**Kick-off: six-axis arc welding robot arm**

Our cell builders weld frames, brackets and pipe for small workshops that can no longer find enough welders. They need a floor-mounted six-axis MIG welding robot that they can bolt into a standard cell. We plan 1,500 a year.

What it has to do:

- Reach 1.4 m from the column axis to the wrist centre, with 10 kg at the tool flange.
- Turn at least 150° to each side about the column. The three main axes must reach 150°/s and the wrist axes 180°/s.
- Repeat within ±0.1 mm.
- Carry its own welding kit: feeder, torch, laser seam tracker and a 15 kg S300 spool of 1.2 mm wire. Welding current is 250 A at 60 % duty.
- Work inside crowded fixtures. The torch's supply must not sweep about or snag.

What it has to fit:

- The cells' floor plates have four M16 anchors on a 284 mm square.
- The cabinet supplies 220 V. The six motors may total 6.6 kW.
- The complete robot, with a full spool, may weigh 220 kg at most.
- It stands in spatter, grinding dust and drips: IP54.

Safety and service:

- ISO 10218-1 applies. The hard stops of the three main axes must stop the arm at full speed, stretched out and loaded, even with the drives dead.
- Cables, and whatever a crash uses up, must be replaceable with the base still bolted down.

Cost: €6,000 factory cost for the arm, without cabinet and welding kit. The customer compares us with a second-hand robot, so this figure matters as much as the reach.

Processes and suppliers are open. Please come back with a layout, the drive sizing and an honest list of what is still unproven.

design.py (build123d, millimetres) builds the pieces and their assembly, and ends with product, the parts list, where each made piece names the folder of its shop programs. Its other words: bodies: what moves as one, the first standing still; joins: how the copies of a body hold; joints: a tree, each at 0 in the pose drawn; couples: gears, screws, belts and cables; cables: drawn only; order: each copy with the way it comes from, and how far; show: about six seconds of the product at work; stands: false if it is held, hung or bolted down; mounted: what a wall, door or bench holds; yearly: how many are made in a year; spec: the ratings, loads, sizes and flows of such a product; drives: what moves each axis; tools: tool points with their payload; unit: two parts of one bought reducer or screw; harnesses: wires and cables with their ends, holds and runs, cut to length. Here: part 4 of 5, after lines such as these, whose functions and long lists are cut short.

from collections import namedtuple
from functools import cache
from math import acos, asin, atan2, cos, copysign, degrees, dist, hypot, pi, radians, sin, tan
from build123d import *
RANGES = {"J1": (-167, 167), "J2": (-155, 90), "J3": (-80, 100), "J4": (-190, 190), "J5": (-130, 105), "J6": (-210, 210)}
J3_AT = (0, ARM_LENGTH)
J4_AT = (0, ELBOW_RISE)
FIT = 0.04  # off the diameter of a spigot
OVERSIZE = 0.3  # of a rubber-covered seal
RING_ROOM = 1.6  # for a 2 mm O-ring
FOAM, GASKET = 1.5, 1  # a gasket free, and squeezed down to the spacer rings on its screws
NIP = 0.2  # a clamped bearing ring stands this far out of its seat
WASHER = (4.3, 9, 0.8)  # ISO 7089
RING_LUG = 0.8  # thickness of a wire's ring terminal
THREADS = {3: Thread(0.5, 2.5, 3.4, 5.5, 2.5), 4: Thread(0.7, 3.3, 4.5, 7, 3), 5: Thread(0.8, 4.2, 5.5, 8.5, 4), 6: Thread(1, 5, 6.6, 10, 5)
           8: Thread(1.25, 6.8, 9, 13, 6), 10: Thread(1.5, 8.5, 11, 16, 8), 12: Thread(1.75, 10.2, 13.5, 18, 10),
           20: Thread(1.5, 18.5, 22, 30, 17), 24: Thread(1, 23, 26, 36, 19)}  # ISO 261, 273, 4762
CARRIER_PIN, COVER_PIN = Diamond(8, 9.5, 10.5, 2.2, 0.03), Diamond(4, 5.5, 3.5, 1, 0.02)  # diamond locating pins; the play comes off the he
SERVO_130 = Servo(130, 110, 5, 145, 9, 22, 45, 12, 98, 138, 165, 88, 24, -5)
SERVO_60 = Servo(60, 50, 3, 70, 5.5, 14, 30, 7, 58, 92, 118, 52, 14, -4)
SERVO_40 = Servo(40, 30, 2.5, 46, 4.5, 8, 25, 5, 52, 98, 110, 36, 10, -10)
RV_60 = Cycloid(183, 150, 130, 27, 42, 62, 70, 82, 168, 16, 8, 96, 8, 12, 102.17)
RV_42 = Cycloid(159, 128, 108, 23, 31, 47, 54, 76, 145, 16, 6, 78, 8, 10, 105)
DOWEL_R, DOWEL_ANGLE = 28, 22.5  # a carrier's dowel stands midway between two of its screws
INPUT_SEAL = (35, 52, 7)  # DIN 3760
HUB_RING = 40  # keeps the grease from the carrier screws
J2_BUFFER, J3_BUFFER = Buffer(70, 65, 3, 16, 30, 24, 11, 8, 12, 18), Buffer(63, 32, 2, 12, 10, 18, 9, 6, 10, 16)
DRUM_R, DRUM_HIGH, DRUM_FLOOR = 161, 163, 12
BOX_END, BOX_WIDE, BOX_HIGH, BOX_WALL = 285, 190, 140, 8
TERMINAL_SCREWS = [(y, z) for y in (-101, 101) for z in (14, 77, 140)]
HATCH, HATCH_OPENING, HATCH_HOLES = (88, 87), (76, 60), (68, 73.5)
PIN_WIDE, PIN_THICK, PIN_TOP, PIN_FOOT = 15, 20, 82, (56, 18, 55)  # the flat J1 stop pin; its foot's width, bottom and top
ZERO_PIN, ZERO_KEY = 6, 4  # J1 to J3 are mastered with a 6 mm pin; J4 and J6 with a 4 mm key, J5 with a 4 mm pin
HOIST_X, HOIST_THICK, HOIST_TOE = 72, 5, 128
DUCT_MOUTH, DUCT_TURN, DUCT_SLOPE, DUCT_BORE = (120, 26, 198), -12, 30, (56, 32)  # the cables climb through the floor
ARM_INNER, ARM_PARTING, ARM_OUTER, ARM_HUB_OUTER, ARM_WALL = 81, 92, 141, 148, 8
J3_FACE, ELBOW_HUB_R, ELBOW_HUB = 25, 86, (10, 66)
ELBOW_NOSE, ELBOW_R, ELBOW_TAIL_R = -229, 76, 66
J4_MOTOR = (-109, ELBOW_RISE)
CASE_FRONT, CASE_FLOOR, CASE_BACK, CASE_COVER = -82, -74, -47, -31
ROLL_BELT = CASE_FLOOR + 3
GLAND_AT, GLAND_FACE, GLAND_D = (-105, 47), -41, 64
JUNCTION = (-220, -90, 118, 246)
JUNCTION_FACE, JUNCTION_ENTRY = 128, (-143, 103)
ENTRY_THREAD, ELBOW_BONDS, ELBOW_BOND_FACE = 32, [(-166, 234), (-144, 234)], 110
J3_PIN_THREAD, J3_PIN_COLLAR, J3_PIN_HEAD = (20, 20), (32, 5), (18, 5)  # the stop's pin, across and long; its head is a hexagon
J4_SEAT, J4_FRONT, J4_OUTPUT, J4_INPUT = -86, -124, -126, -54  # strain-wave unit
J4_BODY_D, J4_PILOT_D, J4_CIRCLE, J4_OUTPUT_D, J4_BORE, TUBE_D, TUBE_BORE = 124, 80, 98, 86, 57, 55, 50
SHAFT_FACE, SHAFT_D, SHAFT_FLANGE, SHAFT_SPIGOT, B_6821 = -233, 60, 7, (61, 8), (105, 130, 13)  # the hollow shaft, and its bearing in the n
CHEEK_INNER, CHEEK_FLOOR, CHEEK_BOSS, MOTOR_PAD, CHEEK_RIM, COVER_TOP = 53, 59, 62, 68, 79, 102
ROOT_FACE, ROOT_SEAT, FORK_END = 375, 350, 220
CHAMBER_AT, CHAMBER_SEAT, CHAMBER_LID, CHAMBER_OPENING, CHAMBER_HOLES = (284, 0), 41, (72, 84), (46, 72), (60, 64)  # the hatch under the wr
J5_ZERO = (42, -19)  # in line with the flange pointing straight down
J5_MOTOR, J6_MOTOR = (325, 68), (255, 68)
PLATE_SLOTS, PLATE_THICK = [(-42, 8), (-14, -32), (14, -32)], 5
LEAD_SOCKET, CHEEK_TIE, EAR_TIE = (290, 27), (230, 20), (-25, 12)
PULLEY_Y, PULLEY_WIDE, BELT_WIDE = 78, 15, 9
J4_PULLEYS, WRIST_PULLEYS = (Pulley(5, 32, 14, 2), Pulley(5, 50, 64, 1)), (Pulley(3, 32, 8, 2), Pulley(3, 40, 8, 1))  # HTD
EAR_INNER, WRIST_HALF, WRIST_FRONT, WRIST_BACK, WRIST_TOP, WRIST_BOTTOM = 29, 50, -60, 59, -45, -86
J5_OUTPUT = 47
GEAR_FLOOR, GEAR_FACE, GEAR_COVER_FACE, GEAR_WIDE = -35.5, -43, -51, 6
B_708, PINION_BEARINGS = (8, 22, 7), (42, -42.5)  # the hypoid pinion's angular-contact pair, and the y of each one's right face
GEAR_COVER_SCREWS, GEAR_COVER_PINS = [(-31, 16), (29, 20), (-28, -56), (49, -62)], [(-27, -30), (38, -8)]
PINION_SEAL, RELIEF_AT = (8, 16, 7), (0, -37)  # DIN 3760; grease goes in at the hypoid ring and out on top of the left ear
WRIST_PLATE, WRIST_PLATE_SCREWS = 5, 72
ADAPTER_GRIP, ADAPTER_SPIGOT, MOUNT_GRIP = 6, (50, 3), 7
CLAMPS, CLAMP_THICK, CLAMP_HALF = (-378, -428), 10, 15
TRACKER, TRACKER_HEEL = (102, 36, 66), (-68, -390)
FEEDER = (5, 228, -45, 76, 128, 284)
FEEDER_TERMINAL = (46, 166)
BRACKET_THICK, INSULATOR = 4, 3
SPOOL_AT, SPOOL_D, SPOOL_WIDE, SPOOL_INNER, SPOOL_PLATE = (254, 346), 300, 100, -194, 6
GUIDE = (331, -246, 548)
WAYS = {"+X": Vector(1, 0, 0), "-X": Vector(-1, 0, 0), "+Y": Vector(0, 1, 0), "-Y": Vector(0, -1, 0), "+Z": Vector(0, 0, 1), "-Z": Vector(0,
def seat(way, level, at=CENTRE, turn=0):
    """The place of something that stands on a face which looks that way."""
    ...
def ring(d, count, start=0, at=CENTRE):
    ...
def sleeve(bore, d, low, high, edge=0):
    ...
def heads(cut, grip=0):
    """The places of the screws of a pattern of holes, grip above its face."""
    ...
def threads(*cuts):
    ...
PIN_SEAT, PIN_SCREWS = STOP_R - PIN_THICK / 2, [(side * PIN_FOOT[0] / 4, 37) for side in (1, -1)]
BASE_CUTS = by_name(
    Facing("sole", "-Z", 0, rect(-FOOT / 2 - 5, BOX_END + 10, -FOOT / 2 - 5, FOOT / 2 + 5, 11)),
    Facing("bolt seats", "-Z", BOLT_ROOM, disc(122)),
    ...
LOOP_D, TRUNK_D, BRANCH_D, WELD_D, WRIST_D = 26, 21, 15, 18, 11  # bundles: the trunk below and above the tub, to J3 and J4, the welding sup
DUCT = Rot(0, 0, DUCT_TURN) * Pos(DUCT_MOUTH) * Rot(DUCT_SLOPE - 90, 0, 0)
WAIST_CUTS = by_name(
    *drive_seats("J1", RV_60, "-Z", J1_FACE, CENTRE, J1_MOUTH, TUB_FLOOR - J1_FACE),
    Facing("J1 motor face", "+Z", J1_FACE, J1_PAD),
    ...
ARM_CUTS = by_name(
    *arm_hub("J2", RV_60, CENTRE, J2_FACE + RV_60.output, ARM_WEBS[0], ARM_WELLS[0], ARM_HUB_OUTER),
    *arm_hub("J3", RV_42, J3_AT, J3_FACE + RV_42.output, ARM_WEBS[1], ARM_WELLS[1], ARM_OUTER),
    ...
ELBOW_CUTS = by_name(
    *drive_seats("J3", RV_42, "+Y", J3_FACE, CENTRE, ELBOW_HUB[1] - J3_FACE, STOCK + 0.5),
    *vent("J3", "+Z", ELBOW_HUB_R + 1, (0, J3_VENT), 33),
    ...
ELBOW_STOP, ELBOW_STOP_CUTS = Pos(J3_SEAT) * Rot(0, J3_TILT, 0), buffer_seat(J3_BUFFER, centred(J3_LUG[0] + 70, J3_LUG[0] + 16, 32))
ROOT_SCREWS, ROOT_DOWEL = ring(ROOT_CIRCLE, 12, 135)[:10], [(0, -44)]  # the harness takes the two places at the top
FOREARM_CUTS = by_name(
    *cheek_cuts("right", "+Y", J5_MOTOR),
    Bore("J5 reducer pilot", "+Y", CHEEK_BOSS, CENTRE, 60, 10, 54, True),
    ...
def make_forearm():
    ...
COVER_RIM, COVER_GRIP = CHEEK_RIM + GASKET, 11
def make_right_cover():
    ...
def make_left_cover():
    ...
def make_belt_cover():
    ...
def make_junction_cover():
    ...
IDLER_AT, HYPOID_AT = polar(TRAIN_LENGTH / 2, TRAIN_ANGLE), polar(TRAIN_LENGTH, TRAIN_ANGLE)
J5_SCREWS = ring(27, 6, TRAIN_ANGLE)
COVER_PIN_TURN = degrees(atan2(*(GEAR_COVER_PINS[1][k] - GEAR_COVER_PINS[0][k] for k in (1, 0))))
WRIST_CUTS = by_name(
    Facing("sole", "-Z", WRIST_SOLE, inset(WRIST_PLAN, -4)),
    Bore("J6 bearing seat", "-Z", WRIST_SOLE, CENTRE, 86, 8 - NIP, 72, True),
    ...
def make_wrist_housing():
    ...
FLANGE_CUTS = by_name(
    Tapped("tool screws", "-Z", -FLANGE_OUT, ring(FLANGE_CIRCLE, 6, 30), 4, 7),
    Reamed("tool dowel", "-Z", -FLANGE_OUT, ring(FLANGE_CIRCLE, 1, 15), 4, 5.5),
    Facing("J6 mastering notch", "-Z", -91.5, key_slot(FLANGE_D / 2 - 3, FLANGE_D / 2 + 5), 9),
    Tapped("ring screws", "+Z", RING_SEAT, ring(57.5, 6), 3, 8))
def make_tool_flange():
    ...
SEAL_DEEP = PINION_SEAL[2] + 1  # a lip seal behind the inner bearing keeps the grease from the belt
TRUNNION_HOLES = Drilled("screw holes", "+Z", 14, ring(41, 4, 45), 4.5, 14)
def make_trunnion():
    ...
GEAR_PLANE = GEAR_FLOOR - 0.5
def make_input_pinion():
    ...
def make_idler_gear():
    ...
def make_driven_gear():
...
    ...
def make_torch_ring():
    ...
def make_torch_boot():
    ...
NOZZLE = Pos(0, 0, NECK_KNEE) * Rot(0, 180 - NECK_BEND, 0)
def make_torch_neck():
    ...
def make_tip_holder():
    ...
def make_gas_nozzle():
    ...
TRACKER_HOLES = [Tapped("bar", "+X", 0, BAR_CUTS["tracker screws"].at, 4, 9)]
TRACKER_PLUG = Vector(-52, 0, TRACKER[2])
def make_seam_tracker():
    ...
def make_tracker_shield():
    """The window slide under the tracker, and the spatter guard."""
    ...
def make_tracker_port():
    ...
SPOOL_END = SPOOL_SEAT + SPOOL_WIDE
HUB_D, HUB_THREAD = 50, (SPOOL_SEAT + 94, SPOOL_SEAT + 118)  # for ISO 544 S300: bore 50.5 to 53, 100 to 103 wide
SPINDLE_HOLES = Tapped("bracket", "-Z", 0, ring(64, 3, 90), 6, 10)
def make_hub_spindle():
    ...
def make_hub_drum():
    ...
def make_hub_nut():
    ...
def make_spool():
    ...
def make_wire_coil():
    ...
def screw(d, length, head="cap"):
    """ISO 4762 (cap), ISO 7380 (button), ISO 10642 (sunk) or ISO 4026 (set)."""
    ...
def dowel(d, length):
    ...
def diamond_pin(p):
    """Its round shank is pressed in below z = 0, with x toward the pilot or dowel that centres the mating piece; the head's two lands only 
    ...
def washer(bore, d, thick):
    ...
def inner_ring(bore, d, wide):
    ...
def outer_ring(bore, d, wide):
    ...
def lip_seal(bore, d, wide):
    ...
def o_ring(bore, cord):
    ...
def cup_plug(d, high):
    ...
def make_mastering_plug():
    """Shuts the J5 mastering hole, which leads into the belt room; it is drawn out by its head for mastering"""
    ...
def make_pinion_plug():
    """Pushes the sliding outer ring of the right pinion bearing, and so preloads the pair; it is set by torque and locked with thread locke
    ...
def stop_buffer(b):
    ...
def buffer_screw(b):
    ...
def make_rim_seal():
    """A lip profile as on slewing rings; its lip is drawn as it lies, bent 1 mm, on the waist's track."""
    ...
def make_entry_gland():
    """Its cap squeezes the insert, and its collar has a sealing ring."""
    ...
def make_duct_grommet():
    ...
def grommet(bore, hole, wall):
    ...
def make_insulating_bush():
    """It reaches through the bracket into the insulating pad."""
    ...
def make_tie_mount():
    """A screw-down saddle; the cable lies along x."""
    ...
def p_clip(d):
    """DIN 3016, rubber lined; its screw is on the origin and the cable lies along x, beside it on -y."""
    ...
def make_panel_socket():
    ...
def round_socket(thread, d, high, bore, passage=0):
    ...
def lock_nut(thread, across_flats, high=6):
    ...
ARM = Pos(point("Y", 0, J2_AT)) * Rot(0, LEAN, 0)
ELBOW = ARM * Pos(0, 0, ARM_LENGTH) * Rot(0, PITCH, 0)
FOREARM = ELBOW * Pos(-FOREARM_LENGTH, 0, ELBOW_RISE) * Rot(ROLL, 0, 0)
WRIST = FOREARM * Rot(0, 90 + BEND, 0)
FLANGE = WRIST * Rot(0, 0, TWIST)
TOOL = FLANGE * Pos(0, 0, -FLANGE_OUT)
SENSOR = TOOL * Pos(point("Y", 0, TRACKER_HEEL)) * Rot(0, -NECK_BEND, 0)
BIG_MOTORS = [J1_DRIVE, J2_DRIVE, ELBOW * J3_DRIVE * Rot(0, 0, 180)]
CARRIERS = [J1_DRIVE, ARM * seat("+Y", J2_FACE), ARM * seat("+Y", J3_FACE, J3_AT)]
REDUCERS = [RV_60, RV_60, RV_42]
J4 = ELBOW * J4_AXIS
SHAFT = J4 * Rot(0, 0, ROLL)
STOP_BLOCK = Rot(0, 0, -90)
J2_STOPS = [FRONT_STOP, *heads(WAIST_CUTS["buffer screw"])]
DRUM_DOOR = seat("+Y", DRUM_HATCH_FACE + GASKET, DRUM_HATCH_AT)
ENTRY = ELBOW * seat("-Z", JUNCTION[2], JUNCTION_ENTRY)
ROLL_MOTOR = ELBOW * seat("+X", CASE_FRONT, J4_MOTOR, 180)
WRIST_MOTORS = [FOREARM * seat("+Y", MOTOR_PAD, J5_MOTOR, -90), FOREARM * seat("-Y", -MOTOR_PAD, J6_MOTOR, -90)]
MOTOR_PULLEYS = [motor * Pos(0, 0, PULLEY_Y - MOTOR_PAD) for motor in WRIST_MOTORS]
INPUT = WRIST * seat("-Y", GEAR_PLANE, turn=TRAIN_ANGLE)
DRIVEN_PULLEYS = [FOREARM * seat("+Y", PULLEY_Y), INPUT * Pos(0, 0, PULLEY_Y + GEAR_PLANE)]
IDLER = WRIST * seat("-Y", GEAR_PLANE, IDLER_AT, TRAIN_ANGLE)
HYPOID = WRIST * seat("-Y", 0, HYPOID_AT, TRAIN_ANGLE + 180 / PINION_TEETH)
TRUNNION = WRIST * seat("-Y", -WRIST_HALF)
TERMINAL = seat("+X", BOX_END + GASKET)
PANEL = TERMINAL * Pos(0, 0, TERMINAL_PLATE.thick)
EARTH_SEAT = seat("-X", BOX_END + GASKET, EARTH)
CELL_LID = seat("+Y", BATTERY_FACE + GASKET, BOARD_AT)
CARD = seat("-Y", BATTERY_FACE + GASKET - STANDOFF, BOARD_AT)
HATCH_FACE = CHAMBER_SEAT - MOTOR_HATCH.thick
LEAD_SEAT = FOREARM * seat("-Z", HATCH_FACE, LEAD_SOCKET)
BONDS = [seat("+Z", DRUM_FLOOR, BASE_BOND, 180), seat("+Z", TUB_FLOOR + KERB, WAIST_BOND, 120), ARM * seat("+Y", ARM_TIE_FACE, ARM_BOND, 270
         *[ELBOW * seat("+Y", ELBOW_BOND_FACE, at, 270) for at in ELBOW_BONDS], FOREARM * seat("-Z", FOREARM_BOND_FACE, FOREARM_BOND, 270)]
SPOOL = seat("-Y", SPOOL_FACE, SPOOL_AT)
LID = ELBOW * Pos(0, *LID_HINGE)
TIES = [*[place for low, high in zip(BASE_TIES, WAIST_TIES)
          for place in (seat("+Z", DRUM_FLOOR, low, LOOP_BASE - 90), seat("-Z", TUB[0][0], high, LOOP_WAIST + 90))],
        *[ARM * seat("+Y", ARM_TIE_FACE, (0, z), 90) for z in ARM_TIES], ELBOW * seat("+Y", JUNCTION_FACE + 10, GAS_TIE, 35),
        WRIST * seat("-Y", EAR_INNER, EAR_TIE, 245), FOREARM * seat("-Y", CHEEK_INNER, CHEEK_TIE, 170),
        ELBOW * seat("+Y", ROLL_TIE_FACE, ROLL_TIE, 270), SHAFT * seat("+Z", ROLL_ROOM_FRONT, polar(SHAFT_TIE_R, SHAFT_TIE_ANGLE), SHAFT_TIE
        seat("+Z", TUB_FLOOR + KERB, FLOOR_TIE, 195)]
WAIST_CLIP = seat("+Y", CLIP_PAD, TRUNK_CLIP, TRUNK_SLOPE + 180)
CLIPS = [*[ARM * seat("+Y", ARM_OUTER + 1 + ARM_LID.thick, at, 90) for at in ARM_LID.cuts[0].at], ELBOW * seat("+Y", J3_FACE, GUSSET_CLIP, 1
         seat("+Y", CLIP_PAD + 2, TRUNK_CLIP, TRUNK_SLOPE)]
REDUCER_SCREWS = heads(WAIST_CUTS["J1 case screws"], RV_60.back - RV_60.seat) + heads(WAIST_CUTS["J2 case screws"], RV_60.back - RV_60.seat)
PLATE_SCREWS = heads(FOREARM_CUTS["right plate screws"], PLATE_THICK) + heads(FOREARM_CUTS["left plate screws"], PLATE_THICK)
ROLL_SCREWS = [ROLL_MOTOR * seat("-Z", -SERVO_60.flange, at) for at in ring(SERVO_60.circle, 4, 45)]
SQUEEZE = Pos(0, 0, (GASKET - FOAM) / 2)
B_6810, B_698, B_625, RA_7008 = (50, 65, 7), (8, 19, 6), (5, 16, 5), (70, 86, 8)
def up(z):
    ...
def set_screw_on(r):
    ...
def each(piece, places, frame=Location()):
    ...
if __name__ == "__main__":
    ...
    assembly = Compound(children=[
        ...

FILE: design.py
        FOREARM * make_forearm(),  # Forearm-1
        WRIST * make_wrist_housing(),  # Wrist housing-1
        FLANGE * make_tool_flange(),  # Tool flange-1

        *each(servo_stator(SERVO_130), BIG_MOTORS),  # Main motor stator
        *each(servo_rotor(SERVO_130), BIG_MOTORS),  # Main motor rotor
        *each(servo_brake(SERVO_130), BIG_MOTORS),  # Main motor brake
        *each(servo_encoder(SERVO_130), BIG_MOTORS),  # Main motor encoder
        *each(screw(8, 25), [m * Pos(*at, -SERVO_130.flange) * Rot(180, 0, 0) for m in BIG_MOTORS for at in ring(SERVO_130.circle, 4, 45)]),  # Main motor screw
        *each(make_input_gear(), BIG_MOTORS[:2]),  # Shoulder input gear
        BIG_MOTORS[2] * make_input_gear(),  # Elbow input gear-1
        *each(screw(6, 25), [m * up(57) for m in BIG_MOTORS]),  # Input gear screw
        *each(lip_seal(*INPUT_SEAL), [m * up(6) for m in BIG_MOTORS]),  # Input seal
        *each(o_ring(SERVO_130.pilot, 2), [m * up(RING_ROOM / 2) for m in BIG_MOTORS]),  # Motor O-ring
        *each(cycloid_case(RV_60), BIG_MOTORS[:2]),  # Shoulder reducer case
        *each(cycloid_carrier(RV_60), CARRIERS[:2]),  # Shoulder reducer carrier
        BIG_MOTORS[2] * cycloid_case(RV_42),  # Elbow reducer case-1
        CARRIERS[2] * cycloid_carrier(RV_42),  # Elbow reducer carrier-1
        *each(o_ring(RV_60.body + 2, 2), [m * up(RV_60.seat + RING_ROOM / 2) for m in BIG_MOTORS[:2]]),  # Shoulder case O-ring
        *each(o_ring(RV_60.carrier - 11, 2), [m * up(RV_60.output - RING_ROOM / 2) for m in CARRIERS[:2]]),  # Shoulder carrier O-ring
        BIG_MOTORS[2] * up(RV_42.seat + RING_ROOM / 2) * o_ring(RV_42.body + 2, 2),  # Elbow case O-ring-1
        CARRIERS[2] * up(RV_42.output - RING_ROOM / 2) * o_ring(RV_42.carrier - 11, 2),  # Elbow carrier O-ring-1
        *each(o_ring(HUB_RING, 2), [c * up(rv.output + RING_ROOM / 2) for c, rv in zip(CARRIERS, REDUCERS)]),  # Hub O-ring
        *each(screw(8, 35), REDUCER_SCREWS[:9] + REDUCER_SCREWS[15:]),  # Shoulder case screw
        STOP_BLOCK * make_stop_block(),  # Stop block-1
        *each(screw(8, 40), heads(STOP_HOLES, -STOP_HOLES.sunk), STOP_BLOCK),  # Stop screw
        seat("+Y", PIN_SEAT, turn=180) * make_stop_pin(),  # Stop pin-1
        *each(screw(10, 25), heads(BASE_CUTS["stop pin screws"], PIN_THICK - PIN_HOLES.sunk)),  # Stop pin screw
        Location() * make_loop_divider(),  # Loop divider-1
        Location() * make_drum_liner(),  # Drum liner-1
        DRUM_DOOR * up(-GASKET) * SQUEEZE * make_drum_gasket(),  # Drum gasket-1
        DRUM_DOOR * make_drum_hatch(),  # Drum hatch-1
        *each(screw(5, 12), heads(BASE_CUTS["drum hatch screws"], GASKET + DRUM_HATCH.thick)),  # Drum hatch screw
        up(DRUM_HIGH) * make_rim_seal(),  # Rim seal-1
        DUCT * make_duct_grommet(),  # Duct grommet-1
        *each(screw(6, 25), heads(ELBOW_CUTS["J3 case screws"], RV_42.back - RV_42.seat), ELBOW),  # Elbow case screw
        *each(screw(12, 40), heads(BASE_CUTS["carrier screws"]) + [ARM * h for h in heads(ARM_CUTS["J2 carrier screws"])]),  # Shoulder carrier screw
        *each(screw(10, 30), heads(ARM_CUTS["J3 carrier screws"]), ARM),  # Elbow carrier screw
        *each(diamond_pin(CARRIER_PIN), [c * Pos(*CARRIER_DOWEL, rv.output) * Rot(0, 0, -DOWEL_ANGLE) for c, rv in zip(CARRIERS, REDUCERS)]),  # Carrier dowel
        *each(screw(10, 12, "set"), [ARM * heads(ARM_CUTS[j + " grease port"])[0] for j in ("J2", "J3")] + heads(WAIST_CUTS["J1 grease ports"])),  # Grease plug
        *each(screw(8, 8, "set"), heads(WAIST_CUTS["J2 vent plug"]) + [ELBOW * heads(ELBOW_CUTS["J3 vent plug"])[0], WRIST * heads(WRIST_CUTS["grease port"])[0]]),  # Vent plug
        *each(stop_buffer(J2_BUFFER), J2_STOPS),  # Buffer
        *each(buffer_screw(J2_BUFFER), J2_STOPS),  # Buffer screw
        ELBOW * ELBOW_STOP * stop_buffer(J3_BUFFER),  # Elbow buffer-1
        ELBOW * ELBOW_STOP * buffer_screw(J3_BUFFER),  # Elbow buffer screw-1
        ELBOW * heads(ELBOW_CUTS["stop pin"])[0] * make_elbow_stop_pin(),  # Elbow stop pin-1
        ARM * seat("+Y", ARM_HUB_OUTER + 1) * make_shoulder_cap(),  # Shoulder cap-1
        ARM * seat("+Y", ARM_OUTER + 1, J3_AT) * make_elbow_cap(),  # Elbow cap-1
        ARM * seat("-Y", ARM_OUTER + 1 + ARM_LID.thick) * make_arm_cover(),  # Arm cover-1
        *each(screw(4, 8, "button"), heads(ARM_CUTS["J2 cap screws"], 2) + heads(ARM_CUTS["J3 cap screws"], 2), ARM),  # Cap screw
        *each(screw(4, 10, "button"), heads(ARM_CUTS["cover screws"], ARM_LID.thick), ARM),  # Arm cover screw

        ROLL_MOTOR * servo_stator(SERVO_60),  # J4 motor stator-1
        ROLL_MOTOR * servo_rotor(SERVO_60),  # J4 motor rotor-1
        ROLL_MOTOR * servo_brake(SERVO_60),  # J4 motor brake-1
        ROLL_MOTOR * servo_encoder(SERVO_60),  # J4 motor encoder-1
        *each(screw(4, 14), [place * up(WASHER[2]) for place in ROLL_SCREWS]),  # J4 motor screw
        *each(washer(*WASHER), [FOREARM * place for place in PLATE_SCREWS] + ROLL_SCREWS),  # Motor washer
        ROLL_MOTOR * up(ROLL_BELT - CASE_FRONT) * pulley(J4_PULLEYS[0]),  # J4 motor pulley-1
        J4 * up(ROLL_BELT) * pulley(J4_PULLEYS[1]),  # J4 driven pulley-1
        ELBOW * seat("+X", ROLL_BELT) * belt(J4_PULLEYS, J4_MOTOR, J4_AT),  # J4 belt-1
        SHAFT * make_hollow_shaft(),  # Hollow shaft-1
        *each(screw(5, 16), [seat("-Z", J4_OUTPUT - SHAFT_FLANGE, at) for at in ROOT_SCREWS], SHAFT),  # Shaft screw
        J4 * up(ELBOW_NOSE) * inner_ring(*B_6821),  # Nose bearing inner-1
        J4 * up(ELBOW_NOSE) * outer_ring(*B_6821),  # Nose bearing outer-1
        J4 * make_j4_wave_generator(),  # J4 wave generator-1
        J4 * make_j4_circular_spline(),  # J4 circular spline-1
        SHAFT * make_j4_flexspline(),  # J4 flexspline-1
        *each(screw(6, 16), heads(ELBOW_CUTS["J4 case screws"], -6), ELBOW),  # J4 case screw
        *each(screw(6, 35), [seat("-X", ROOT_SEAT, at) for at in ROOT_SCREWS], FOREARM),  # Root screw
        J4 * make_guide_tube(),  # Guide tube-1
        ELBOW * seat("-X", CASE_BACK + 8, J4_AT) * lip_seal(TUBE_D - FIT, 68, 8),  # Tube seal-1
        ELBOW * heads(ELBOW_CUTS["pulley access"])[0] * screw(8, 8, "set"),  # Access plug-1
        ELBOW * make_belt_cover(),  # Belt cover-1
        *each(screw(4, 16), heads(ELBOW_CUTS["belt cover screws"], 8), ELBOW),  # Belt cover screw
        J4 * up(CASE_COVER) * make_tube_mouth(),  # Tube mouth-1
        *each(screw(3, 8, "sunk"), heads(MOUTH_HOLES), J4 * up(CASE_COVER)),  # Mouth screw
        ELBOW * make_junction_cover(),  # Junction cover-1
        *each(screw(4, 12), heads(ELBOW_CUTS["junction screws"], 4), ELBOW),  # Junction screw
        ELBOW * seat("-Y", GLAND_FACE, GLAND_AT) * make_gland_plate(),  # Gland plate-1
        ELBOW * seat("-Y", GLAND_FACE, GLAND_AT) * grommet(BRANCH_D, 21, 12),  # Gland grommet-1
        *each(screw(4, 10, "button"), heads(ELBOW_CUTS["gland screws"], 4), ELBOW),  # Gland screw
        ENTRY * make_entry_gland(),  # Entry gland-1
        ENTRY * revolved(sleeve(TRUNK_D, 28, -3, 11)),  # Elbow grommet-1
        ELBOW * seat("+Z", JUNCTION[2] + 6, JUNCTION_ENTRY) * lock_nut(ENTRY_THREAD, 36, 5),  # Entry nut-1

        *each(servo_stator(SERVO_40), WRIST_MOTORS),  # Wrist motor stator
        *each(servo_rotor(SERVO_40), WRIST_MOTORS),  # Wrist motor rotor
        *each(servo_brake(SERVO_40), WRIST_MOTORS),  # Wrist motor brake
        *each(servo_encoder(SERVO_40), WRIST_MOTORS),  # Wrist motor encoder
        *each(make_motor_plate(), [seat("-Y", MOTOR_PAD + PLATE_THICK, J5_MOTOR), seat("-Y", -MOTOR_PAD, J6_MOTOR)], FOREARM),  # Motor plate
        *each(screw(4, 10), [m * Pos(*at, -SERVO_40.flange) * Rot(180, 0, 0) for m in WRIST_MOTORS for at in ring(SERVO_40.circle, 2, 45)]),  # Wrist motor screw
        *each(screw(4, 12), [place * up(WASHER[2]) for place in PLATE_SCREWS], FOREARM),  # Motor plate screw
        *each(pulley(WRIST_PULLEYS[0]), MOTOR_PULLEYS),  # Wrist motor pulley
        *each(pulley(WRIST_PULLEYS[1]), DRIVEN_PULLEYS),  # Wrist driven pulley
        *each(screw(4, 5, "set"), [p * set_screw_on(3.5) for p in MOTOR_PULLEYS + DRIVEN_PULLEYS] + [ROLL_MOTOR * up(ROLL_BELT - CASE_FRONT) * set_screw_on(9), J4 * up(ROLL_BELT) * set_screw_on(J4_FLAT.level)]),  # Pulley screw
        FOREARM * seat("-Y", PULLEY_Y + PULLEY_WIDE) * belt(WRIST_PULLEYS, J5_MOTOR),  # J5 belt-1
        FOREARM * seat("-Y", -PULLEY_Y) * belt(WRIST_PULLEYS, J6_MOTOR),  # J6 belt-1
        FOREARM * make_j5_wave_generator(),  # J5 wave generator-1
        FOREARM * make_j5_circular_spline(),  # J5 circular spline-1
        WRIST * make_j5_flexspline(),  # J5 flexspline-1
        *each(screw(4, 16), heads(FOREARM_CUTS["J5 case screws"], 8), FOREARM),  # J5 case screw
        FOREARM * seat("+Y", CHEEK_FLOOR, J5_ZERO) * make_mastering_plug(),  # Mastering plug-1
        *each(screw(5, 14), [seat("-Y", J5_OUTPUT - 7, at) for at in J5_SCREWS], WRIST),  # J5 output screw
        *each(cup_plug(38 + OVERSIZE, 5), [seat("+Y", EAR_INNER), seat("-Y", -EAR_INNER)], WRIST),  # Sealing cap
        TRUNNION * make_trunnion(),  # Trunnion-1
        *each(screw(4, 20), heads(TRUNNION_HOLES), TRUNNION),  # Trunnion screw
        FOREARM * seat("+Y", -CHEEK_BOSS) * inner_ring(*B_6810),  # Trunnion bearing inner-1
        FOREARM * seat("+Y", -CHEEK_BOSS) * outer_ring(*B_6810),  # Trunnion bearing outer-1
        FOREARM * seat("-Y", -CHEEK_BOSS) * make_bearing_retainer(),  # Bearing retainer-1
        *each(screw(3, 8), heads(FOREARM_CUTS["retainer screws"], RETAINER.thick), FOREARM),  # Retainer screw
        *each(make_cover_gasket(), [seat("-Y", y) * SQUEEZE for y in (COVER_RIM, -CHEEK_RIM)], FOREARM),  # Cover gasket
        *each(washer(4.3, 7, GASKET), [FOREARM * h for side in ("right", "left") for h in heads(FOREARM_CUTS[side + " cover screws"])] + [CELL_LID * Pos(*at, -GASKET) for at in grid(*HATCH_HOLES)]),  # Cover spacer
        FOREARM * make_right_cover(),  # Right cover-1
        FOREARM * make_left_cover(),  # Left cover-1
        *each(screw(4, 20), heads(FOREARM_CUTS["right cover screws"], GASKET + COVER_GRIP) + heads(FOREARM_CUTS["left cover screws"], GASKET + COVER_GRIP), FOREARM),  # Cover screw
        FOREARM * up(HATCH_FACE) * make_motor_hatch(),  # Motor hatch-1
        *each(screw(4, 8, "button"), heads(FOREARM_CUTS["hatch screws"], MOTOR_HATCH.thick), FOREARM),  # Hatch screw

        INPUT * make_input_pinion(),  # Input pinion-1
        *each(inner_ring(*B_698), [up(-6), up(21)], TRUNNION),  # Input bearing inner
        *each(outer_ring(*B_698), [up(-6), up(21)], TRUNNION),  # Input bearing outer
        TRUNNION * up(27) * washer(8.1, 11, 1),  # Input shim-1
        TRUNNION * seat("-Z", SEAL_DEEP) * lip_seal(*PINION_SEAL),  # Pinion seal-1
        WRIST * heads(WRIST_CUTS["relief port"])[0] * screw(6, 6, "set"),  # Relief plug-1
        IDLER * make_idler_gear(),  # Idler gear-1
        WRIST * seat("-Y", -EAR_INNER, IDLER_AT) * dowel(5, 14),  # Idler pin-1
        IDLER * up(1) * inner_ring(*B_625),  # Idler bearing inner-1
        IDLER * up(1) * outer_ring(*B_625),  # Idler bearing outer-1
        IDLER * up(-0.5) * washer(5.1, 8, 1.5),  # Idler spacer-1
        IDLER * up(GEAR_WIDE) * washer(5.1, 8, 1),  # Idler shim-1
        HYPOID * up(-GEAR_PLANE) * make_driven_gear(),  # Driven gear-1
        HYPOID * up(GEAR_WIDE - GEAR_PLANE) * washer(8.1, 11, 0.5),  # Pinion shim-1
        HYPOID * make_hypoid_pinion(),  # Hypoid pinion-1
        *each(inner_ring(*B_708), [up(-y) for y in PINION_BEARINGS], HYPOID),  # Pinion bearing inner
        *each(outer_ring(*B_708), [up(-y) for y in PINION_BEARINGS], HYPOID),  # Pinion bearing outer
        WRIST * heads(WRIST_CUTS["pinion plug"])[0] * make_pinion_plug(),  # Pinion plug-1
        FLANGE * make_hypoid_ring(),  # Hypoid ring-1
        *each(screw(3, 12), heads(FLANGE_CUTS["ring screws"], 5 + NIP), FLANGE),  # Ring screw
        WRIST * up(WRIST_BOTTOM) * inner_ring(*RA_7008),  # Flange bearing inner-1
        WRIST * up(WRIST_BOTTOM) * outer_ring(*RA_7008),  # Flange bearing outer-1
        WRIST * up(WRIST_BOTTOM - WRIST_PLATE) * lip_seal(73, 81, 4),  # Flange seal-1
        WRIST * seat("-Z", -49) * lip_seal(50, 58, 4),  # Bore seal-1
        WRIST * make_wrist_plate(),  # Wrist plate-1
        WRIST * make_gear_cover(),  # Gear cover-1
        *each(screw(4, 12, "sunk"), heads(WRIST_PLATE_CUTS["screw holes"]), WRIST),  # Wrist screw
        *each(screw(4, 16, "sunk"), heads(GEAR_COVER_CUTS["screw holes"]), WRIST),  # Gear cover screw
        *each(dowel(4, 10), [WRIST * heads(WRIST_CUTS["cover dowels"], -5)[0], FOREARM * heads(FOREARM_CUTS["dowel"], -5.5)[0]]),  # Small dowel
        WRIST * seat("-Y", GEAR_FACE, GEAR_COVER_PINS[1], COVER_PIN_TURN) * diamond_pin(COVER_PIN),  # Gear cover pin-1

        *each(dowel(4, 10), [FLANGE * heads(FLANGE_CUTS["tool dowel"], -5)[0], TOOL * heads(ADAPTER_CUTS["torch dowel"], -6)[0]]),  # Tool dowel

        TOOL * make_torch_adapter(),  # Torch adapter-1
        *each(screw(4, 12), heads(FLANGE_CUTS["tool screws"], ADAPTER_GRIP), FLANGE),  # Adapter screw
        TOOL * make_torch_mount(),  # Torch mount-1
        *each(screw(4, 16), heads(ADAPTER_CUTS["torch screws"], MOUNT_GRIP), TOOL),  # Torch screw
        TOOL * make_torch_ring(),  # Torch ring-1
        TOOL * make_torch_boot(),  # Torch boot-1
        TOOL * make_torch_neck(),  # Torch neck-1
        TOOL * NOZZLE * make_tip_holder(),  # Tip holder-1
        TOOL * NOZZLE * make_gas_nozzle(),  # Gas nozzle-1
        *each(make_neck_clamp(), map(up, CLAMPS), TOOL),  # Neck clamp
        *each(screw(4, 16), [seat("-Y", -9, (CLAMP_SCREW, z)) for z in CLAMPS], TOOL),  # Pinch screw
        TOOL * seat("-Y", CLAMP_HALF + TRACKER_LINK.thick) * make_tracker_link(),  # Tracker link-1
        *each(screw(4, 12), [seat("+Y", CLAMP_HALF + TRACKER_LINK.thick, at) for at in LINK_HOLES], TOOL),  # Link screw
        SENSOR * make_tracker_bar(),  # Tracker bar-1
        *each(screw(4, 16, "sunk"), heads(BAR_CUTS["tracker screws"]), SENSOR),  # Tracker screw
        SENSOR * make_seam_tracker(),  # Seam tracker-1
        SENSOR * make_tracker_shield(),  # Tracker shield-1
        *each(make_tracker_port(), [Pos(TRACKER_PLUG), Pos(-70, 0, TRACKER[2]), Pos(-11, 0, TRACKER[2])], SENSOR),  # Tracker port

        ELBOW * make_feeder_bracket(),  # Feeder bracket-1
        *each(screw(8, 16), heads(ELBOW_CUTS["feeder screws"], BRACKET_THICK), ELBOW),  # Bracket screw
        ELBOW * up(TRAY_TOP) * make_feeder_insulator(),  # Feeder insulator-1
        *each(make_insulating_bush(), heads(FEEDER_HOLES, INSULATOR + BRACKET_THICK), ELBOW),  # Insulating bush
        *each(screw(6, 16), heads(FEEDER_HOLES, INSULATOR + BRACKET_THICK + 2), ELBOW),  # Feeder screw
        ELBOW * make_feeder_case(),  # Feeder case-1
        ELBOW * make_feeder_drive(),  # Feeder drive-1
        *each(make_feeder_knob(), heads(KNOB_HOLES), ELBOW),  # Feeder knob
        LID * make_feeder_lid(),  # Feeder lid-1
        LID * make_lid_window(),  # Lid window-1
        J4 * up(FEEDER[1]) * make_feeder_inlet(),  # Feeder inlet-1
        ELBOW * seat("-X", FEEDER[0], J4_AT) * make_torch_plug(),  # Feeder outlet-1
        ELBOW * seat("-X", FEEDER[0], J4_AT) * make_outlet_boot(),  # Outlet boot-1
        ELBOW * seat("+X", FEEDER[1], FEEDER_TERMINAL) * make_feeder_terminal(),  # Feeder terminal-1

        Location() * make_hoist_plate(),  # Hoist plate-1
        Location() * make_lifting_sign(),  # Lifting sign-1
        *each(screw(8, 16), heads(WAIST_CUTS["hoist screws"], HOIST_THICK)),  # Hoist screw
        Location() * make_spool_bracket(),  # Spool bracket-1
        *each(screw(8, 16), heads(WAIST_CUTS["spool screws"], SPOOL_PLATE)),  # Spool bracket screw
        SPOOL * make_hub_spindle(),  # Hub spindle-1
        *each(screw(6, 14), heads(SPINDLE_HOLES, SPOOL_PLATE), SPOOL),  # Hub screw
        SPOOL * make_hub_drum(),  # Hub drum-1
        SPOOL * make_spool(),  # Spool-1
        SPOOL * make_wire_coil(),  # Wire coil-1
        SPOOL * make_hub_nut(),  # Hub nut-1
        Pos(GUIDE) * make_hose_coupling(),  # Hose coupling-1
        *each(lock_nut(12, 18), [seat("-Z", GUIDE[2] - SPOOL_PLATE, GUIDE[:2]), seat("-X", BOX_END + GASKET, GAS_UNION)]),  # Bulkhead nut

        seat("+X", BOX_END) * SQUEEZE * make_terminal_gasket(),  # Terminal gasket-1
        *each(washer(5.1, 8, GASKET), heads(BASE_CUTS["terminal screws"]) + heads(BASE_CUTS["drum hatch screws"])),  # Terminal spacer
        TERMINAL * make_terminal_plate(),  # Terminal plate-1
        *each(screw(5, 12), [Pos(*at) for at in TERMINAL_SCREWS], PANEL),  # Terminal screw
        PANEL * Pos(*EARTH) * screw(5, 12),  # Earth stud-1
        EARTH_SEAT * washer(5.3, 10, 1),  # Earth lock washer-1
        EARTH_SEAT * up(1 + RING_LUG) * lock_nut(5, 8, 4.7),  # Earth nut-1
        *each(screw(4, 8), [bond * up(RING_LUG) for bond in BONDS]),  # Bond screw
        *each(make_panel_socket(), [Pos(*MOTOR_SOCKET), Pos(*ENCODER_SOCKET)], PANEL),  # Panel socket
        *each(screw(4, 8), [TERMINAL * h for h in heads(TERMINAL_PLATE.cuts[0], 4)] + heads(BASE_CUTS["battery lid screws"], GASKET + BATTERY_LID.thick)),  # Panel screw
        PANEL * Pos(*WELD_SOCKET) * round_socket(24, 34, 22, 13),  # Welding socket-1
        seat("-X", BOX_END + GASKET, WELD_SOCKET) * lock_nut(24, 30),  # Welding socket nut-1
        PANEL * Pos(*FEEDER_SOCKET) * round_socket(20, 27, 18, 19),  # Feeder socket-1
        seat("-X", BOX_END + GASKET, FEEDER_SOCKET) * lock_nut(20, 24),  # Feeder socket nut-1
        PANEL * Pos(*GAS_UNION) * round_socket(12, 17, 14, 6, 4),  # Gas union-1
        *each(round_socket(12, 16, 6, 8), [PANEL * Pos(*TRACKER_SOCKET), LEAD_SEAT]),  # Tracker socket
        *each(lock_nut(12, 15, 3), [seat("-X", BOX_END + GASKET, TRACKER_SOCKET), FOREARM * seat("+Z", CHAMBER_SEAT, LEAD_SOCKET)]),  # Tracker socket nut
        CELL_LID * up(-GASKET) * SQUEEZE * make_lid_gasket(),  # Lid gasket-1
        CELL_LID * make_battery_lid(),  # Battery lid-1
        CARD * make_battery_board(),  # Battery board-1
        *each(lock_nut(3, 5.5, STANDOFF), [Pos(*at, -STANDOFF) for at in BOARD_HOLES], CARD),  # Standoff
        *each(screw(3, 5), [Pos(*at, 1.6) for at in BOARD_HOLES], CARD),  # Board screw
        *each(screw(3, 6), [Pos(*at, BATTERY_LID.thick) for at in BOARD_HOLES], CELL_LID),  # Standoff screw
        *each(make_tie_mount(), TIES),  # Tie mount
        *each(screw(4, 8), [tie * up(3) for tie in TIES]),  # Tie screw
        WAIST_CLIP * p_clip(TRUNK_D),  # Trunk clip-1
        *each(p_clip(WELD_D), CLIPS),  # Welding cable clip
        *each(screw(5, 10, "button"), [clip * up(2) for clip in (CLIPS[3], *CLIPS[:2])]),  # Clip screw
        CLIPS[2] * up(2) * screw(5, 14),  # Clip bolt-1
        ELBOW * seat("-Y", J3_FACE - BRACKET_THICK, GUSSET_CLIP) * lock_nut(5, 8, 6.2),  # Clip nut-1
    ])


# ======== The product
def copies(name, first, last):
    return [f"{name}-{k}" for k in range(first, last + 1)]


def named(names):
    """Copies from a list with commas; a name without a number is the first copy, and 3..6 is a run."""
    found = []
    for name in names.split(", "):
        piece, _, numbers = name.rpartition("-")
        first, _, last = numbers.partition("..")
        found += copies(piece, int(first), int(last or first)) if first.isdigit() else [name + "-1"]
    return found


def at(frame, *p):
    return [round(v, 3) for v in (frame * Pos(*p)).position]


def toward(frame, *p):
    return list((frame * Pos(*p)).position - frame.position)


BLUE, BLACK, STEEL = "#1470c4 paint", "#1c1c1e paint", "blackened steel"
A356, AL_6061, S235, DC01, C45, CRMO, POM = "aluminium A356", "aluminium 6061-T6", "mild steel S235", "steel DC01", "steel C45", "alloy steel 42CrMo4", "acetal (POM)"
S355 = "structural steel S355"
MADE = {
    "Base": ("cast iron", BLUE), "Waist": ("ductile iron", BLUE), "Main arm": ("ductile iron", BLUE),
    **dict.fromkeys(["Elbow", "Forearm", "Wrist housing", "Right cover", "Left cover", "Belt cover", "Junction cover"], (A356, BLUE)),
    "Gear cover": (AL_6061, BLUE), "Wrist plate": (AL_6061, BLACK), "Guide tube": (AL_6061, "anodised aluminium"),
    **dict.fromkeys(["Neck clamp", "Tracker link", "Tracker bar"], (AL_6061, "aluminium")),
    **dict.fromkeys(["Tool flange", "Trunnion"], (C45, STEEL)), "Hollow shaft": (AL_6061, "anodised aluminium"), "Stop block": (CRMO, STEEL),
    **dict.fromkeys(["Input pinion", "Idler gear", "Driven gear"], (CRMO, "steel")),
    **dict.fromkeys(["Shoulder cap", "Elbow cap"], (DC01, BLUE)), "Arm cover": (S235, BLUE),
    "Bearing retainer": (DC01, "zinc steel"), "Drum hatch": (S235, BLUE), "Battery lid": (DC01, "zinc steel"),
    **dict.fromkeys(["Motor plate", "Terminal plate"], (S235, "zinc steel")),
    "Hoist plate": (S355, BLACK), "Spool bracket": (S235, BLACK), "Feeder bracket": (S235, "#3c3a3a paint"),
    "Gland plate": (POM, "black plastic"), "Torch adapter": ("phenolic laminate", "black plastic"), "Feeder insulator": (POM, "black plastic"),
    **dict.fromkeys(["Cover gasket", "Terminal gasket", "Lid gasket"], ("foam", "black rubber")), "Battery board": ("FR4", "green plastic"),
    "Stop pin": (CRMO, STEEL), "Tube mouth": (POM, "black plastic"), "Motor hatch": (DC01, BLUE),
    **dict.fromkeys(["Loop divider", "Drum liner"], ("PET", "white plastic")), "Drum gasket": ("foam", "black rubber"), "Elbow stop pin": (S355, STEEL)}


def bought(name, finish, grams, material="steel", tapped=()):
    return {"bought": name, "finish": finish, "material": material, "grams": grams, **({"threads": list(tapped)} if tapped else {})}


def thread(male, d, pitch, start, end):
    return [{"male": male, "d": d, "pitch": pitch, "from": [0, 0, start], "to": [0, 0, end]}]


MADE_THREADS = {"Elbow": {"threads": threads(ELBOW_CUTS["stop pin"])},
                "Elbow stop pin": {"threads": thread(True, J3_PIN_THREAD[0], THREADS[J3_PIN_THREAD[0]].pitch, -J3_PIN_RELIEF[1], -J3_PIN_THREAD[1])}}


def motor_parts(piece, name, brake, finish, grams, shaft=()):
    name = f"AC servo motor {name}, 24 V brake {brake} N m, 23-bit multi-turn encoder"
    return {piece + " stator": bought(name, finish, grams[0]), piece + " rotor": bought(name, "steel", grams[1], tapped=shaft),
            piece + " brake": bought(name, BLACK, grams[2]), piece + " encoder": bought(name, "#2c2c2e plastic", grams[3], "PA6-GF30")}


def rings(piece, name, grams=None):
    return {piece + side: bought(name, "steel", round(share * grams)) if grams else {"bought": name} for side, share in ((" inner", 0.35), (" outer", 0.65))}


def buffer_parts(piece, b, grams):
    return {piece: bought(f"polyurethane stop buffer {b.d}x{b.high}, 90 Shore A, counterbored", "#1470c4 plastic", grams[0], "TPU"),
            piece + " screw": bought(f"hexagon socket shoulder screw ISO 7379 {b.shoulder}x{b.grip}, thread M{b.thread}, 12.9", STEEL, grams[1],
                                     tapped=thread(True, b.thread, THREADS[b.thread].pitch, 0, -b.reach))}


def rubber(name, grams):
    return bought(name, "black rubber", grams, "rubber NBR")


STANDARD = {
    "ISO4762 M3x5": "Board screw", "ISO4762 M3x6": "Standoff screw", "ISO4762 M3x8": "Retainer screw", "ISO4762 M3x12": "Ring screw",
    "ISO4762 M4x8": "Panel screw, Tie screw, Bond screw", "ISO4762 M4x10": "Wrist motor screw", "ISO4762 M4x12": "Junction screw, Motor plate screw, Link screw, Adapter screw",
    "ISO4762 M4x14": "J4 motor screw",
    "ISO4762 M4x16": "Belt cover screw, J5 case screw, Pinch screw, Torch screw", "ISO4762 M4x20": "Trunnion screw, Cover screw",
    "ISO4762 M5x12": "Terminal screw, Earth stud, Drum hatch screw", "ISO4032 M5": "Earth nut", "ISO4762 M5x14": "J5 output screw, Clip bolt", "ISO4762 M5x16": "Shaft screw",
    "ISO4762 M6x14": "Hub screw", "ISO4762 M6x16": "Feeder screw, J4 case screw", "ISO4762 M6x25": "Input gear screw, Elbow case screw", "ISO4762 M6x35": "Root screw",
    "ISO4762 M8x16": "Bracket screw, Hoist screw, Spool bracket screw", "ISO4762 M8x25": "Main motor screw", "ISO4762 M8x35": "Shoulder case screw",
    "ISO4762 M8x40": "Stop screw", "ISO4762 M10x25": "Stop pin screw",
    "ISO4762 M10x30": "Elbow carrier screw", "ISO4762 M12x40": "Shoulder carrier screw", "ISO7380 M4x8": "Cap screw, Hatch screw",
    "ISO7380 M4x10": "Gland screw, Arm cover screw", "ISO7380 M5x10": "Clip screw", "ISO10642 M3x8": "Mouth screw",
    "ISO10642 M4x12": "Wrist screw", "ISO10642 M4x16": "Tracker screw, Gear cover screw", "ISO4026 M4x5": "Pulley screw", "ISO4026 M8x8": "Access plug, Vent plug",
    "ISO4026 M6x6": "Relief plug", "ISO4026 M10x12": "Grease plug",
    "ISO2338 5x14": "Idler pin", "ISO2338 4x10": "Small dowel, Tool dowel", "ISO7089 M4": "Motor washer",
    "ISO7040 M5": "Clip nut",
    "ORING 152x2": "Shoulder case O-ring", "ORING 119x2": "Shoulder carrier O-ring", "ORING 130x2": "Elbow case O-ring", "ORING 97x2": "Elbow carrier O-ring",
    "ORING 40x2": "Hub O-ring", "ORING 110x2": "Motor O-ring"}
RV_60_NAME, RV_42_NAME = "cycloidal reducer RV-60N, 102.17:1, 600 N m", "cycloidal reducer RV-42N, 105:1, 412 N m"
# Catalogue hollow units of size 40 have a 46 bore; the gear maker supplies this one with a thin-walled wave generator, as for other through-arm wrists.
J4_NAME = "flat large-bore strain wave reducer size 40, 50:1, bore 57, sealed, with crossed-roller and input bearings, built to order"
ENTRY_NAME = "split cable gland M32x1.5, IP65, with a multi-hole insert for 10 cables"
J5_NAME = "strain wave reducer size 17, 80:1, with crossed-roller bearing"
HYPOID_NAME, FEEDER_NAME, TORCH_NAME = "hypoid reducer set 40:1, lapped", "four-roll robot wire feeder 24 V 80 W with gas valve", "MIG torch neck 350 A, 30 degrees"
MOUNT_NAME, TRACKER_NAME, HUB_NAME, SPOOL_NAME = "through-arm torch mount with collision switch", "laser seam tracker 24 V 5 W", "spool hub with friction brake", "spool S300 of welding wire 1.2 mm, 15 kg"
BOUGHT = {
    **{piece: {"bought": name} for name, pieces in STANDARD.items() for piece in pieces.split(", ")},
    **motor_parts("Main motor", "130 frame 220 V 2 kW 7.7 N m", 15, BLACK, (4600, 1900, 1400, 300), threads(SHAFT_END)),
    **motor_parts("J4 motor", "60 frame 220 V 400 W 1.27 N m", 1.5, "aluminium", (740, 340, 380, 80)),
    **motor_parts("Wrist motor", "40 frame 220 V 100 W 0.32 N m", 0.32, "aluminium", (290, 120, 200, 40)),
    "Shoulder reducer case": bought(RV_60_NAME, BLUE, 3000), "Shoulder reducer carrier": bought(RV_60_NAME, "steel", 5900, tapped=threads(carrier_holes(RV_60))),
    "Shoulder input gear": bought(RV_60_NAME, "steel", 260),
    "Elbow reducer case": bought(RV_42_NAME, BLUE, 2100), "Elbow reducer carrier": bought(RV_42_NAME, "steel", 4200, tapped=threads(carrier_holes(RV_42))),
    "Elbow input gear": bought(RV_42_NAME, "steel", 260),
    "J4 circular spline": bought(J4_NAME, "steel", 1400, tapped=threads(J4_CASE_HOLES)), "J4 flexspline": bought(J4_NAME, "steel", 800, tapped=threads(J4_OUTPUT_HOLES)),
    "J4 wave generator": bought(J4_NAME, "steel", 750),
    "J5 circular spline": bought(J5_NAME, "steel", 370), "J5 flexspline": bought(J5_NAME, "steel", 220, tapped=threads(J5_OUTPUT_HOLES)),
    "J5 wave generator": bought(J5_NAME, "steel", 90),
    "Hypoid ring": bought(HYPOID_NAME, "steel", 170), "Hypoid pinion": bought(HYPOID_NAME, "steel", 35),
    **{piece: bought(f"timing pulley HTD {p.pitch}M, {p.teeth} teeth, bore {p.bore}, flanges {p.flanges}", "aluminium", grams, "aluminium",
                     threads(set_screw_hole(p)))
       for piece, p, grams in zip(("J4 motor pulley", "J4 driven pulley", "Wrist motor pulley", "Wrist driven pulley"), J4_PULLEYS + WRIST_PULLEYS,
                                  (70, 65, 28, 44))},
    "J4 belt": rubber("timing belt HTD 425-5M-9", 15), "J5 belt": rubber("timing belt HTD 771-3M-9", 19), "J6 belt": rubber("timing belt HTD 636-3M-9", 16),
    **rings("Nose bearing", "ball bearing 6821-2RS 105x130x13", 330), **rings("Trunnion bearing", "ball bearing 6810-2RS 50x65x7", 52),
    **rings("Flange bearing", "crossed-roller bearing RA7008 70x86x8", 100),
    **rings("Input bearing", "BEARING 698"), **rings("Idler bearing", "BEARING 625"),
    **rings("Pinion bearing", "angular-contact ball bearing 708A 8x22x7, 30 degrees", 12),
    "Input seal": rubber("shaft seal 35x52x7", 14), "Tube seal": rubber("shaft seal 55x68x8", 16), "Flange seal": rubber("shaft seal 73x81x4", 6),
    "Bore seal": rubber("shaft seal 50x58x4", 5), "Pinion seal": rubber("shaft seal 8x16x7", 2),
    "Sealing cap": bought("rubber-covered sealing cap 38x5", BLUE, 9, "rubber NBR"),
    "Mastering plug": rubber(f"push-in blanking plug for a {ZERO_KEY} mm hole", 0.3),
    "Carrier dowel": bought("diamond locating pin 8x20, hardened, with round press-fit shank", "steel", 7),
    "Gear cover pin": bought("diamond locating pin 4x9, hardened, with round press-fit shank", "steel", 0.8),
    "Pinion plug": bought("hexagon socket screw plug M24x1", STEEL, 19, tapped=thread(True, 24, 1, 0, -5)),
    "Input shim": bought("shim ring 8x11x1", "steel", 0.3), "Idler spacer": bought("shim ring 5x8x1.5", "steel", 0.3),
    "Idler shim": bought("shim ring 5x8x1", "steel", 0.2), "Pinion shim": bought("shim ring 8x11x0.5", "steel", 0.2),
    "Cover spacer": bought("shim ring 4.3x7x1", "steel", 0.2), "Terminal spacer": bought("shim ring 5x8x1", "steel", 0.2),
    "Standoff": bought("hexagon spacer M3x8, tapped through", "brass", 1.3, "brass", thread(False, 3, 0.5, 0, STANDOFF)),
    **buffer_parts("Buffer", J2_BUFFER, (275, 100)), **buffer_parts("Elbow buffer", J3_BUFFER, (110, 36)),
    "Rim seal": rubber("slewing ring lip seal profile 6x5, joined to a 304 ring", 18), "Outlet boot": rubber("insulating boot for a torch power pin", 5),
    "Entry gland": bought(ENTRY_NAME, "black plastic", 18, "PA6-GF30", thread(True, ENTRY_THREAD, 1.5, 0, -12)), "Elbow grommet": rubber(ENTRY_NAME, 6),
    "Entry nut": bought("lock nut M32x1.5", "nickel", 14, "brass", thread(False, ENTRY_THREAD, 1.5, 0, 5)),
    "Gland grommet": rubber("multi-hole sealing grommet 21, IP65, for 4 cables", 5),
    "Duct grommet": rubber("oval multi-hole sealing grommet {}x{}, IP65, for 17 cables".format(*DUCT_BORE), 16),
    "Torch mount": bought(MOUNT_NAME, "#262224 paint", 450, "aluminium"), "Torch ring": bought(MOUNT_NAME, "aluminium", 80, "aluminium"),
    "Torch boot": bought(MOUNT_NAME, "#2a2628 plastic", 520, "aluminium"),
    "Torch neck": bought(TORCH_NAME, "#2a2628 plastic", 520, "copper"), "Tip holder": bought(TORCH_NAME, "brass", 70, "brass"),
    "Gas nozzle": bought(TORCH_NAME, "nickel", 90, "copper"),
    "Seam tracker": bought(TRACKER_NAME, "#cc1420 paint", 340, "aluminium", threads(*TRACKER_HOLES)),
    "Tracker shield": bought(TRACKER_NAME, BLACK, 40, "aluminium"), "Tracker port": bought(TRACKER_NAME, "nickel", 8, "brass"),
    "Feeder case": bought(FEEDER_NAME, "#343436 paint", 3900, tapped=threads(FEEDER_HOLES, *FEEDER_PORTS)),
    "Feeder drive": bought(FEEDER_NAME, "aluminium", 1200, "aluminium", threads(KNOB_HOLES)),
    "Feeder knob": bought("sprung roll pressure knob M6", "black plastic", 30, "PA6", thread(True, 6, 1, 0, -10)),
    "Feeder lid": bought(FEEDER_NAME, "#c03038 paint", 180, "aluminium"), "Lid window": bought(FEEDER_NAME, "clear", 28, "PC"),
    "Feeder inlet": bought("wire hose quick coupling M12 with bend guard", "aluminium", 140, "aluminium", thread(True, 12, 1.75, 0, -12)),
    "Feeder outlet": bought("torch cable power pin M12", "brass", 100, "brass", thread(True, 12, 1.75, 0, -26)),
    "Feeder terminal": bought(FEEDER_NAME, "black plastic", 60, "PA6-GF30"),
    "Insulating bush": bought("insulating shoulder washer M6", "white plastic", 0.4, "PA6-GF30"),
    "Hub spindle": bought(HUB_NAME, "zinc steel", 620, tapped=threads(SPINDLE_HOLES)),
    "Hub drum": bought(HUB_NAME, "black plastic", 260, "PA6-GF30", thread(True, 48, 3, *HUB_THREAD)),
    "Hub nut": bought("star nut M48x3 for spool hub", "black plastic", 60, "PA6-GF30", thread(False, 48, 3, SPOOL_END, SPOOL_END + 18)),
    "Spool": bought(SPOOL_NAME, "#e6e4e0 plastic", 750, "PS"), "Wire coil": bought(SPOOL_NAME, "stainless steel", 15000),
    "Hose coupling": bought("wire hose bulkhead coupling M12, insulated", "aluminium", 50, "aluminium", thread(True, 12, 1.75, 0, -18)),
    "Lifting sign": bought("printed aluminium sign 110x50x1, self-adhesive, with folded pose and three sling legs", "#e8c020 paint", 15, "aluminium"),
    "Bulkhead nut": {"bought": "ISO4035 M12"}, "Gas union": bought("bulkhead push-in union 6 mm, M12", "brass", 25, "brass", thread(True, 12, 1.75, 0, -23)),
    "Earth lock washer": bought("serrated lock washer DIN 6798 A5.3", "zinc steel", 0.3),
    "Panel socket": bought("heavy-duty panel socket size 10 B with two levers, 42 poles and leading earth, 250 V 10 A", "grey paint", 150, "aluminium"),
    "Welding socket": bought("insulated welding panel socket 35-50, 350 A", "black plastic", 110, "brass", thread(True, 24, 1.5, 0, -23)),
    "Welding socket nut": bought("lock nut M24x1.5", "brass", 16, "brass", thread(False, 24, 1.5, 0, 6)),
    "Feeder socket": bought("panel socket M23 12-pole 8 A", "nickel", 55, "brass", thread(True, 20, 1.5, 0, -23)),
    "Feeder socket nut": bought("lock nut M20x1.5", "nickel", 9, "brass", thread(False, 20, 1.5, 0, 6)),
    "Tracker socket": bought("screened panel socket M8 5-pole, thread M12x1", "nickel", 18, "brass", thread(True, 12, 1, 0, -23)),
    "Tracker socket nut": bought("lock nut M12x1", "nickel", 2, "brass", thread(False, 12, 1, 0, 3)),
    "Tie mount": bought("screw-down cable tie saddle 24x15", "black plastic", 3, "PA6"),
    "Trunk clip": bought(f"cable clip DIN 3016, {TRUNK_D} mm", "zinc steel", 22),
    "Welding cable clip": bought(f"cable clip DIN 3016, {WELD_D} mm", "zinc steel", 16)}


def motor_case(piece, k=1):
    return f"{piece} stator-{k}, {piece} brake-{k}, {piece} encoder-{k}"


BODIES = {
    "base": "Base",
    "waist": f"Waist, {motor_case('Main motor')}, {motor_case('Main motor', 2)}, Main motor screw-1..8, Input seal-1..2, Motor O-ring-1..2, Shoulder reducer case-1..2, Shoulder case O-ring-1..2, Shoulder case screw-1..26, Stop block, Stop screw-1..6, "
             "Grease plug-3..4, Vent plug, Buffer-1..2, Buffer screw-1..2, Duct grommet, Bond screw-2, Hoist plate, Hoist screw-1..4, Lifting sign, Spool bracket, Spool bracket screw-1..4, Hub spindle, Hub screw-1..3, Hose coupling, Bulkhead nut, Tie mount-2, Tie screw-2, Tie mount-4, Tie screw-4, Tie mount-12, Tie screw-12, "
             "Trunk clip, Welding cable clip-4, Clip screw",
    "main arm": "Main arm, Shoulder reducer carrier-2, Shoulder carrier O-ring-2, Shoulder carrier screw-9..16, Elbow reducer carrier, Elbow carrier O-ring-1, Elbow carrier screw-1..8, Hub O-ring-2..3, Carrier dowel-2..3, Grease plug-1..2, "
                "Shoulder cap, Elbow cap, Cap screw-1..8, Arm cover, Arm cover screw-1..4, Tie mount-5..6, Tie screw-5..6, Bond screw-3, Welding cable clip-1..2, Clip screw-2..3",
    "elbow": f"Elbow, {motor_case('Main motor', 3)}, Main motor screw-9..12, Input seal-3, Motor O-ring-3, Elbow reducer case, Elbow case O-ring-1, Elbow case screw-1..16, Vent plug-2, Elbow buffer, Elbow buffer screw, {motor_case('J4 motor')}, J4 motor screw-1..4, Motor washer-7..10, J4 belt, "
             "Nose bearing outer, J4 circular spline, J4 case screw-1..8, Tube seal, Access plug, Belt cover, Belt cover screw-1..7, Junction cover, Junction screw-1..4, Gland plate, Gland grommet, Gland screw-1..4, Elbow grommet, Feeder bracket, "
             "Bracket screw-1..3, Feeder insulator, Insulating bush-1..4, Feeder screw-1..4, Feeder case, Feeder drive, Feeder knob-1..2, Feeder inlet, Feeder outlet, Tie mount-7, Tie screw-7, Welding cable clip-3, Clip bolt, Clip nut, "
             "Outlet boot, Feeder terminal, Tube mouth, Mouth screw-1..3, Entry gland, Entry nut, Tie mount-10, Tie screw-10, Elbow stop pin, Bond screw-4..5",
    "forearm": f"Forearm, J4 flexspline, Hollow shaft, Shaft screw-1..10, Nose bearing inner, Root screw-1..10, Small dowel-2, Guide tube, {motor_case('Wrist motor')}, {motor_case('Wrist motor', 2)}, Motor plate-1..2, Wrist motor screw-1..4, Motor plate screw-1..6, Motor washer-1..6, J5 belt, J6 belt, "
               "J5 circular spline, J5 case screw-1..6, Mastering plug, Trunnion bearing outer, Bearing retainer, Retainer screw-1..4, Cover gasket-1..2, Cover spacer-1..16, Right cover, Left cover, Cover screw-1..16, "
               "Motor hatch, Hatch screw-1..4, Tracker socket-2, Tracker socket nut-2, Bond screw-6, Tie mount-9, Tie screw-9, Tie mount-11, Tie screw-11",
    "wrist": "Wrist housing, J5 flexspline, J5 output screw-1..6, Sealing cap-1..2, Trunnion, Trunnion screw-1..4, Trunnion bearing inner, Input bearing outer-1..2, Idler pin, Idler bearing inner, Idler spacer, Idler shim, "
             "Pinion bearing outer-1..2, Pinion plug, Flange bearing outer, Flange seal, Bore seal, Wrist plate, Gear cover, Vent plug-3, Relief plug, Pinion seal, Wrist screw-1..4, Gear cover screw-1..4, Small dowel-1, Gear cover pin, Tie mount-8, Tie screw-8",
    "flange": "Tool flange, Hypoid ring, Ring screw-1..6, Flange bearing inner, Tool dowel-1..2, Torch adapter, Adapter screw-1..6, Torch mount, Torch screw-1..6, Torch ring, Torch boot, Torch neck, Tip holder, Gas nozzle, Neck clamp-1..2, "
              "Pinch screw-1..2, Tracker link, Link screw-1..6, Tracker bar, Tracker screw-1..2, Seam tracker, Tracker shield, Tracker port-1..3",
    "J1 rotor": "Main motor rotor-1, Shoulder input gear-1, Input gear screw-1",
    "J2 rotor": "Main motor rotor-2, Shoulder input gear-2, Input gear screw-2",
    "J3 rotor": "Main motor rotor-3, Elbow input gear, Input gear screw-3",
    "J4 rotor": "J4 motor rotor, J4 motor pulley, Pulley screw-5",
    "J4 input": "J4 wave generator, J4 driven pulley, Pulley screw-6",
    "J5 rotor": "Wrist motor rotor-1, Wrist motor pulley-1, Pulley screw-1",
    "J5 input": "J5 wave generator, Wrist driven pulley-1, Pulley screw-3",
    "J6 rotor": "Wrist motor rotor-2, Wrist motor pulley-2, Pulley screw-2",
    "J6 input": "Input pinion, Input bearing inner-1..2, Input shim, Wrist driven pulley-2, Pulley screw-4",
    "J6 idler": "Idler gear, Idler bearing outer",
    "J6 pinion": "Hypoid pinion, Driven gear, Pinion shim, Pinion bearing inner-1..2",
    "spool": "Hub drum, Spool, Wire coil, Hub nut",
    "feeder lid": "Feeder lid, Lid window"}
FLOOR = Location()


def hinge(name, on, frame, axis=(0, 0, 1), moves=None, **more):
    return {"name": name, "type": "hinge", "on": on, "moves": moves or name, "at": list(frame.position), "axis": toward(frame, *axis), **more}


def axis(name, on, moves, frame, way, pose):
    return hinge(name, on, frame, way, moves, range=[end - pose for end in RANGES[name]])


def put(names, frame=None, way="+Z", travel=60):
    return {"put": [names] if names[0] == "@" else named(names), **({"from": toward(frame, *WAYS[way]), "travel": travel} if frame else {})}
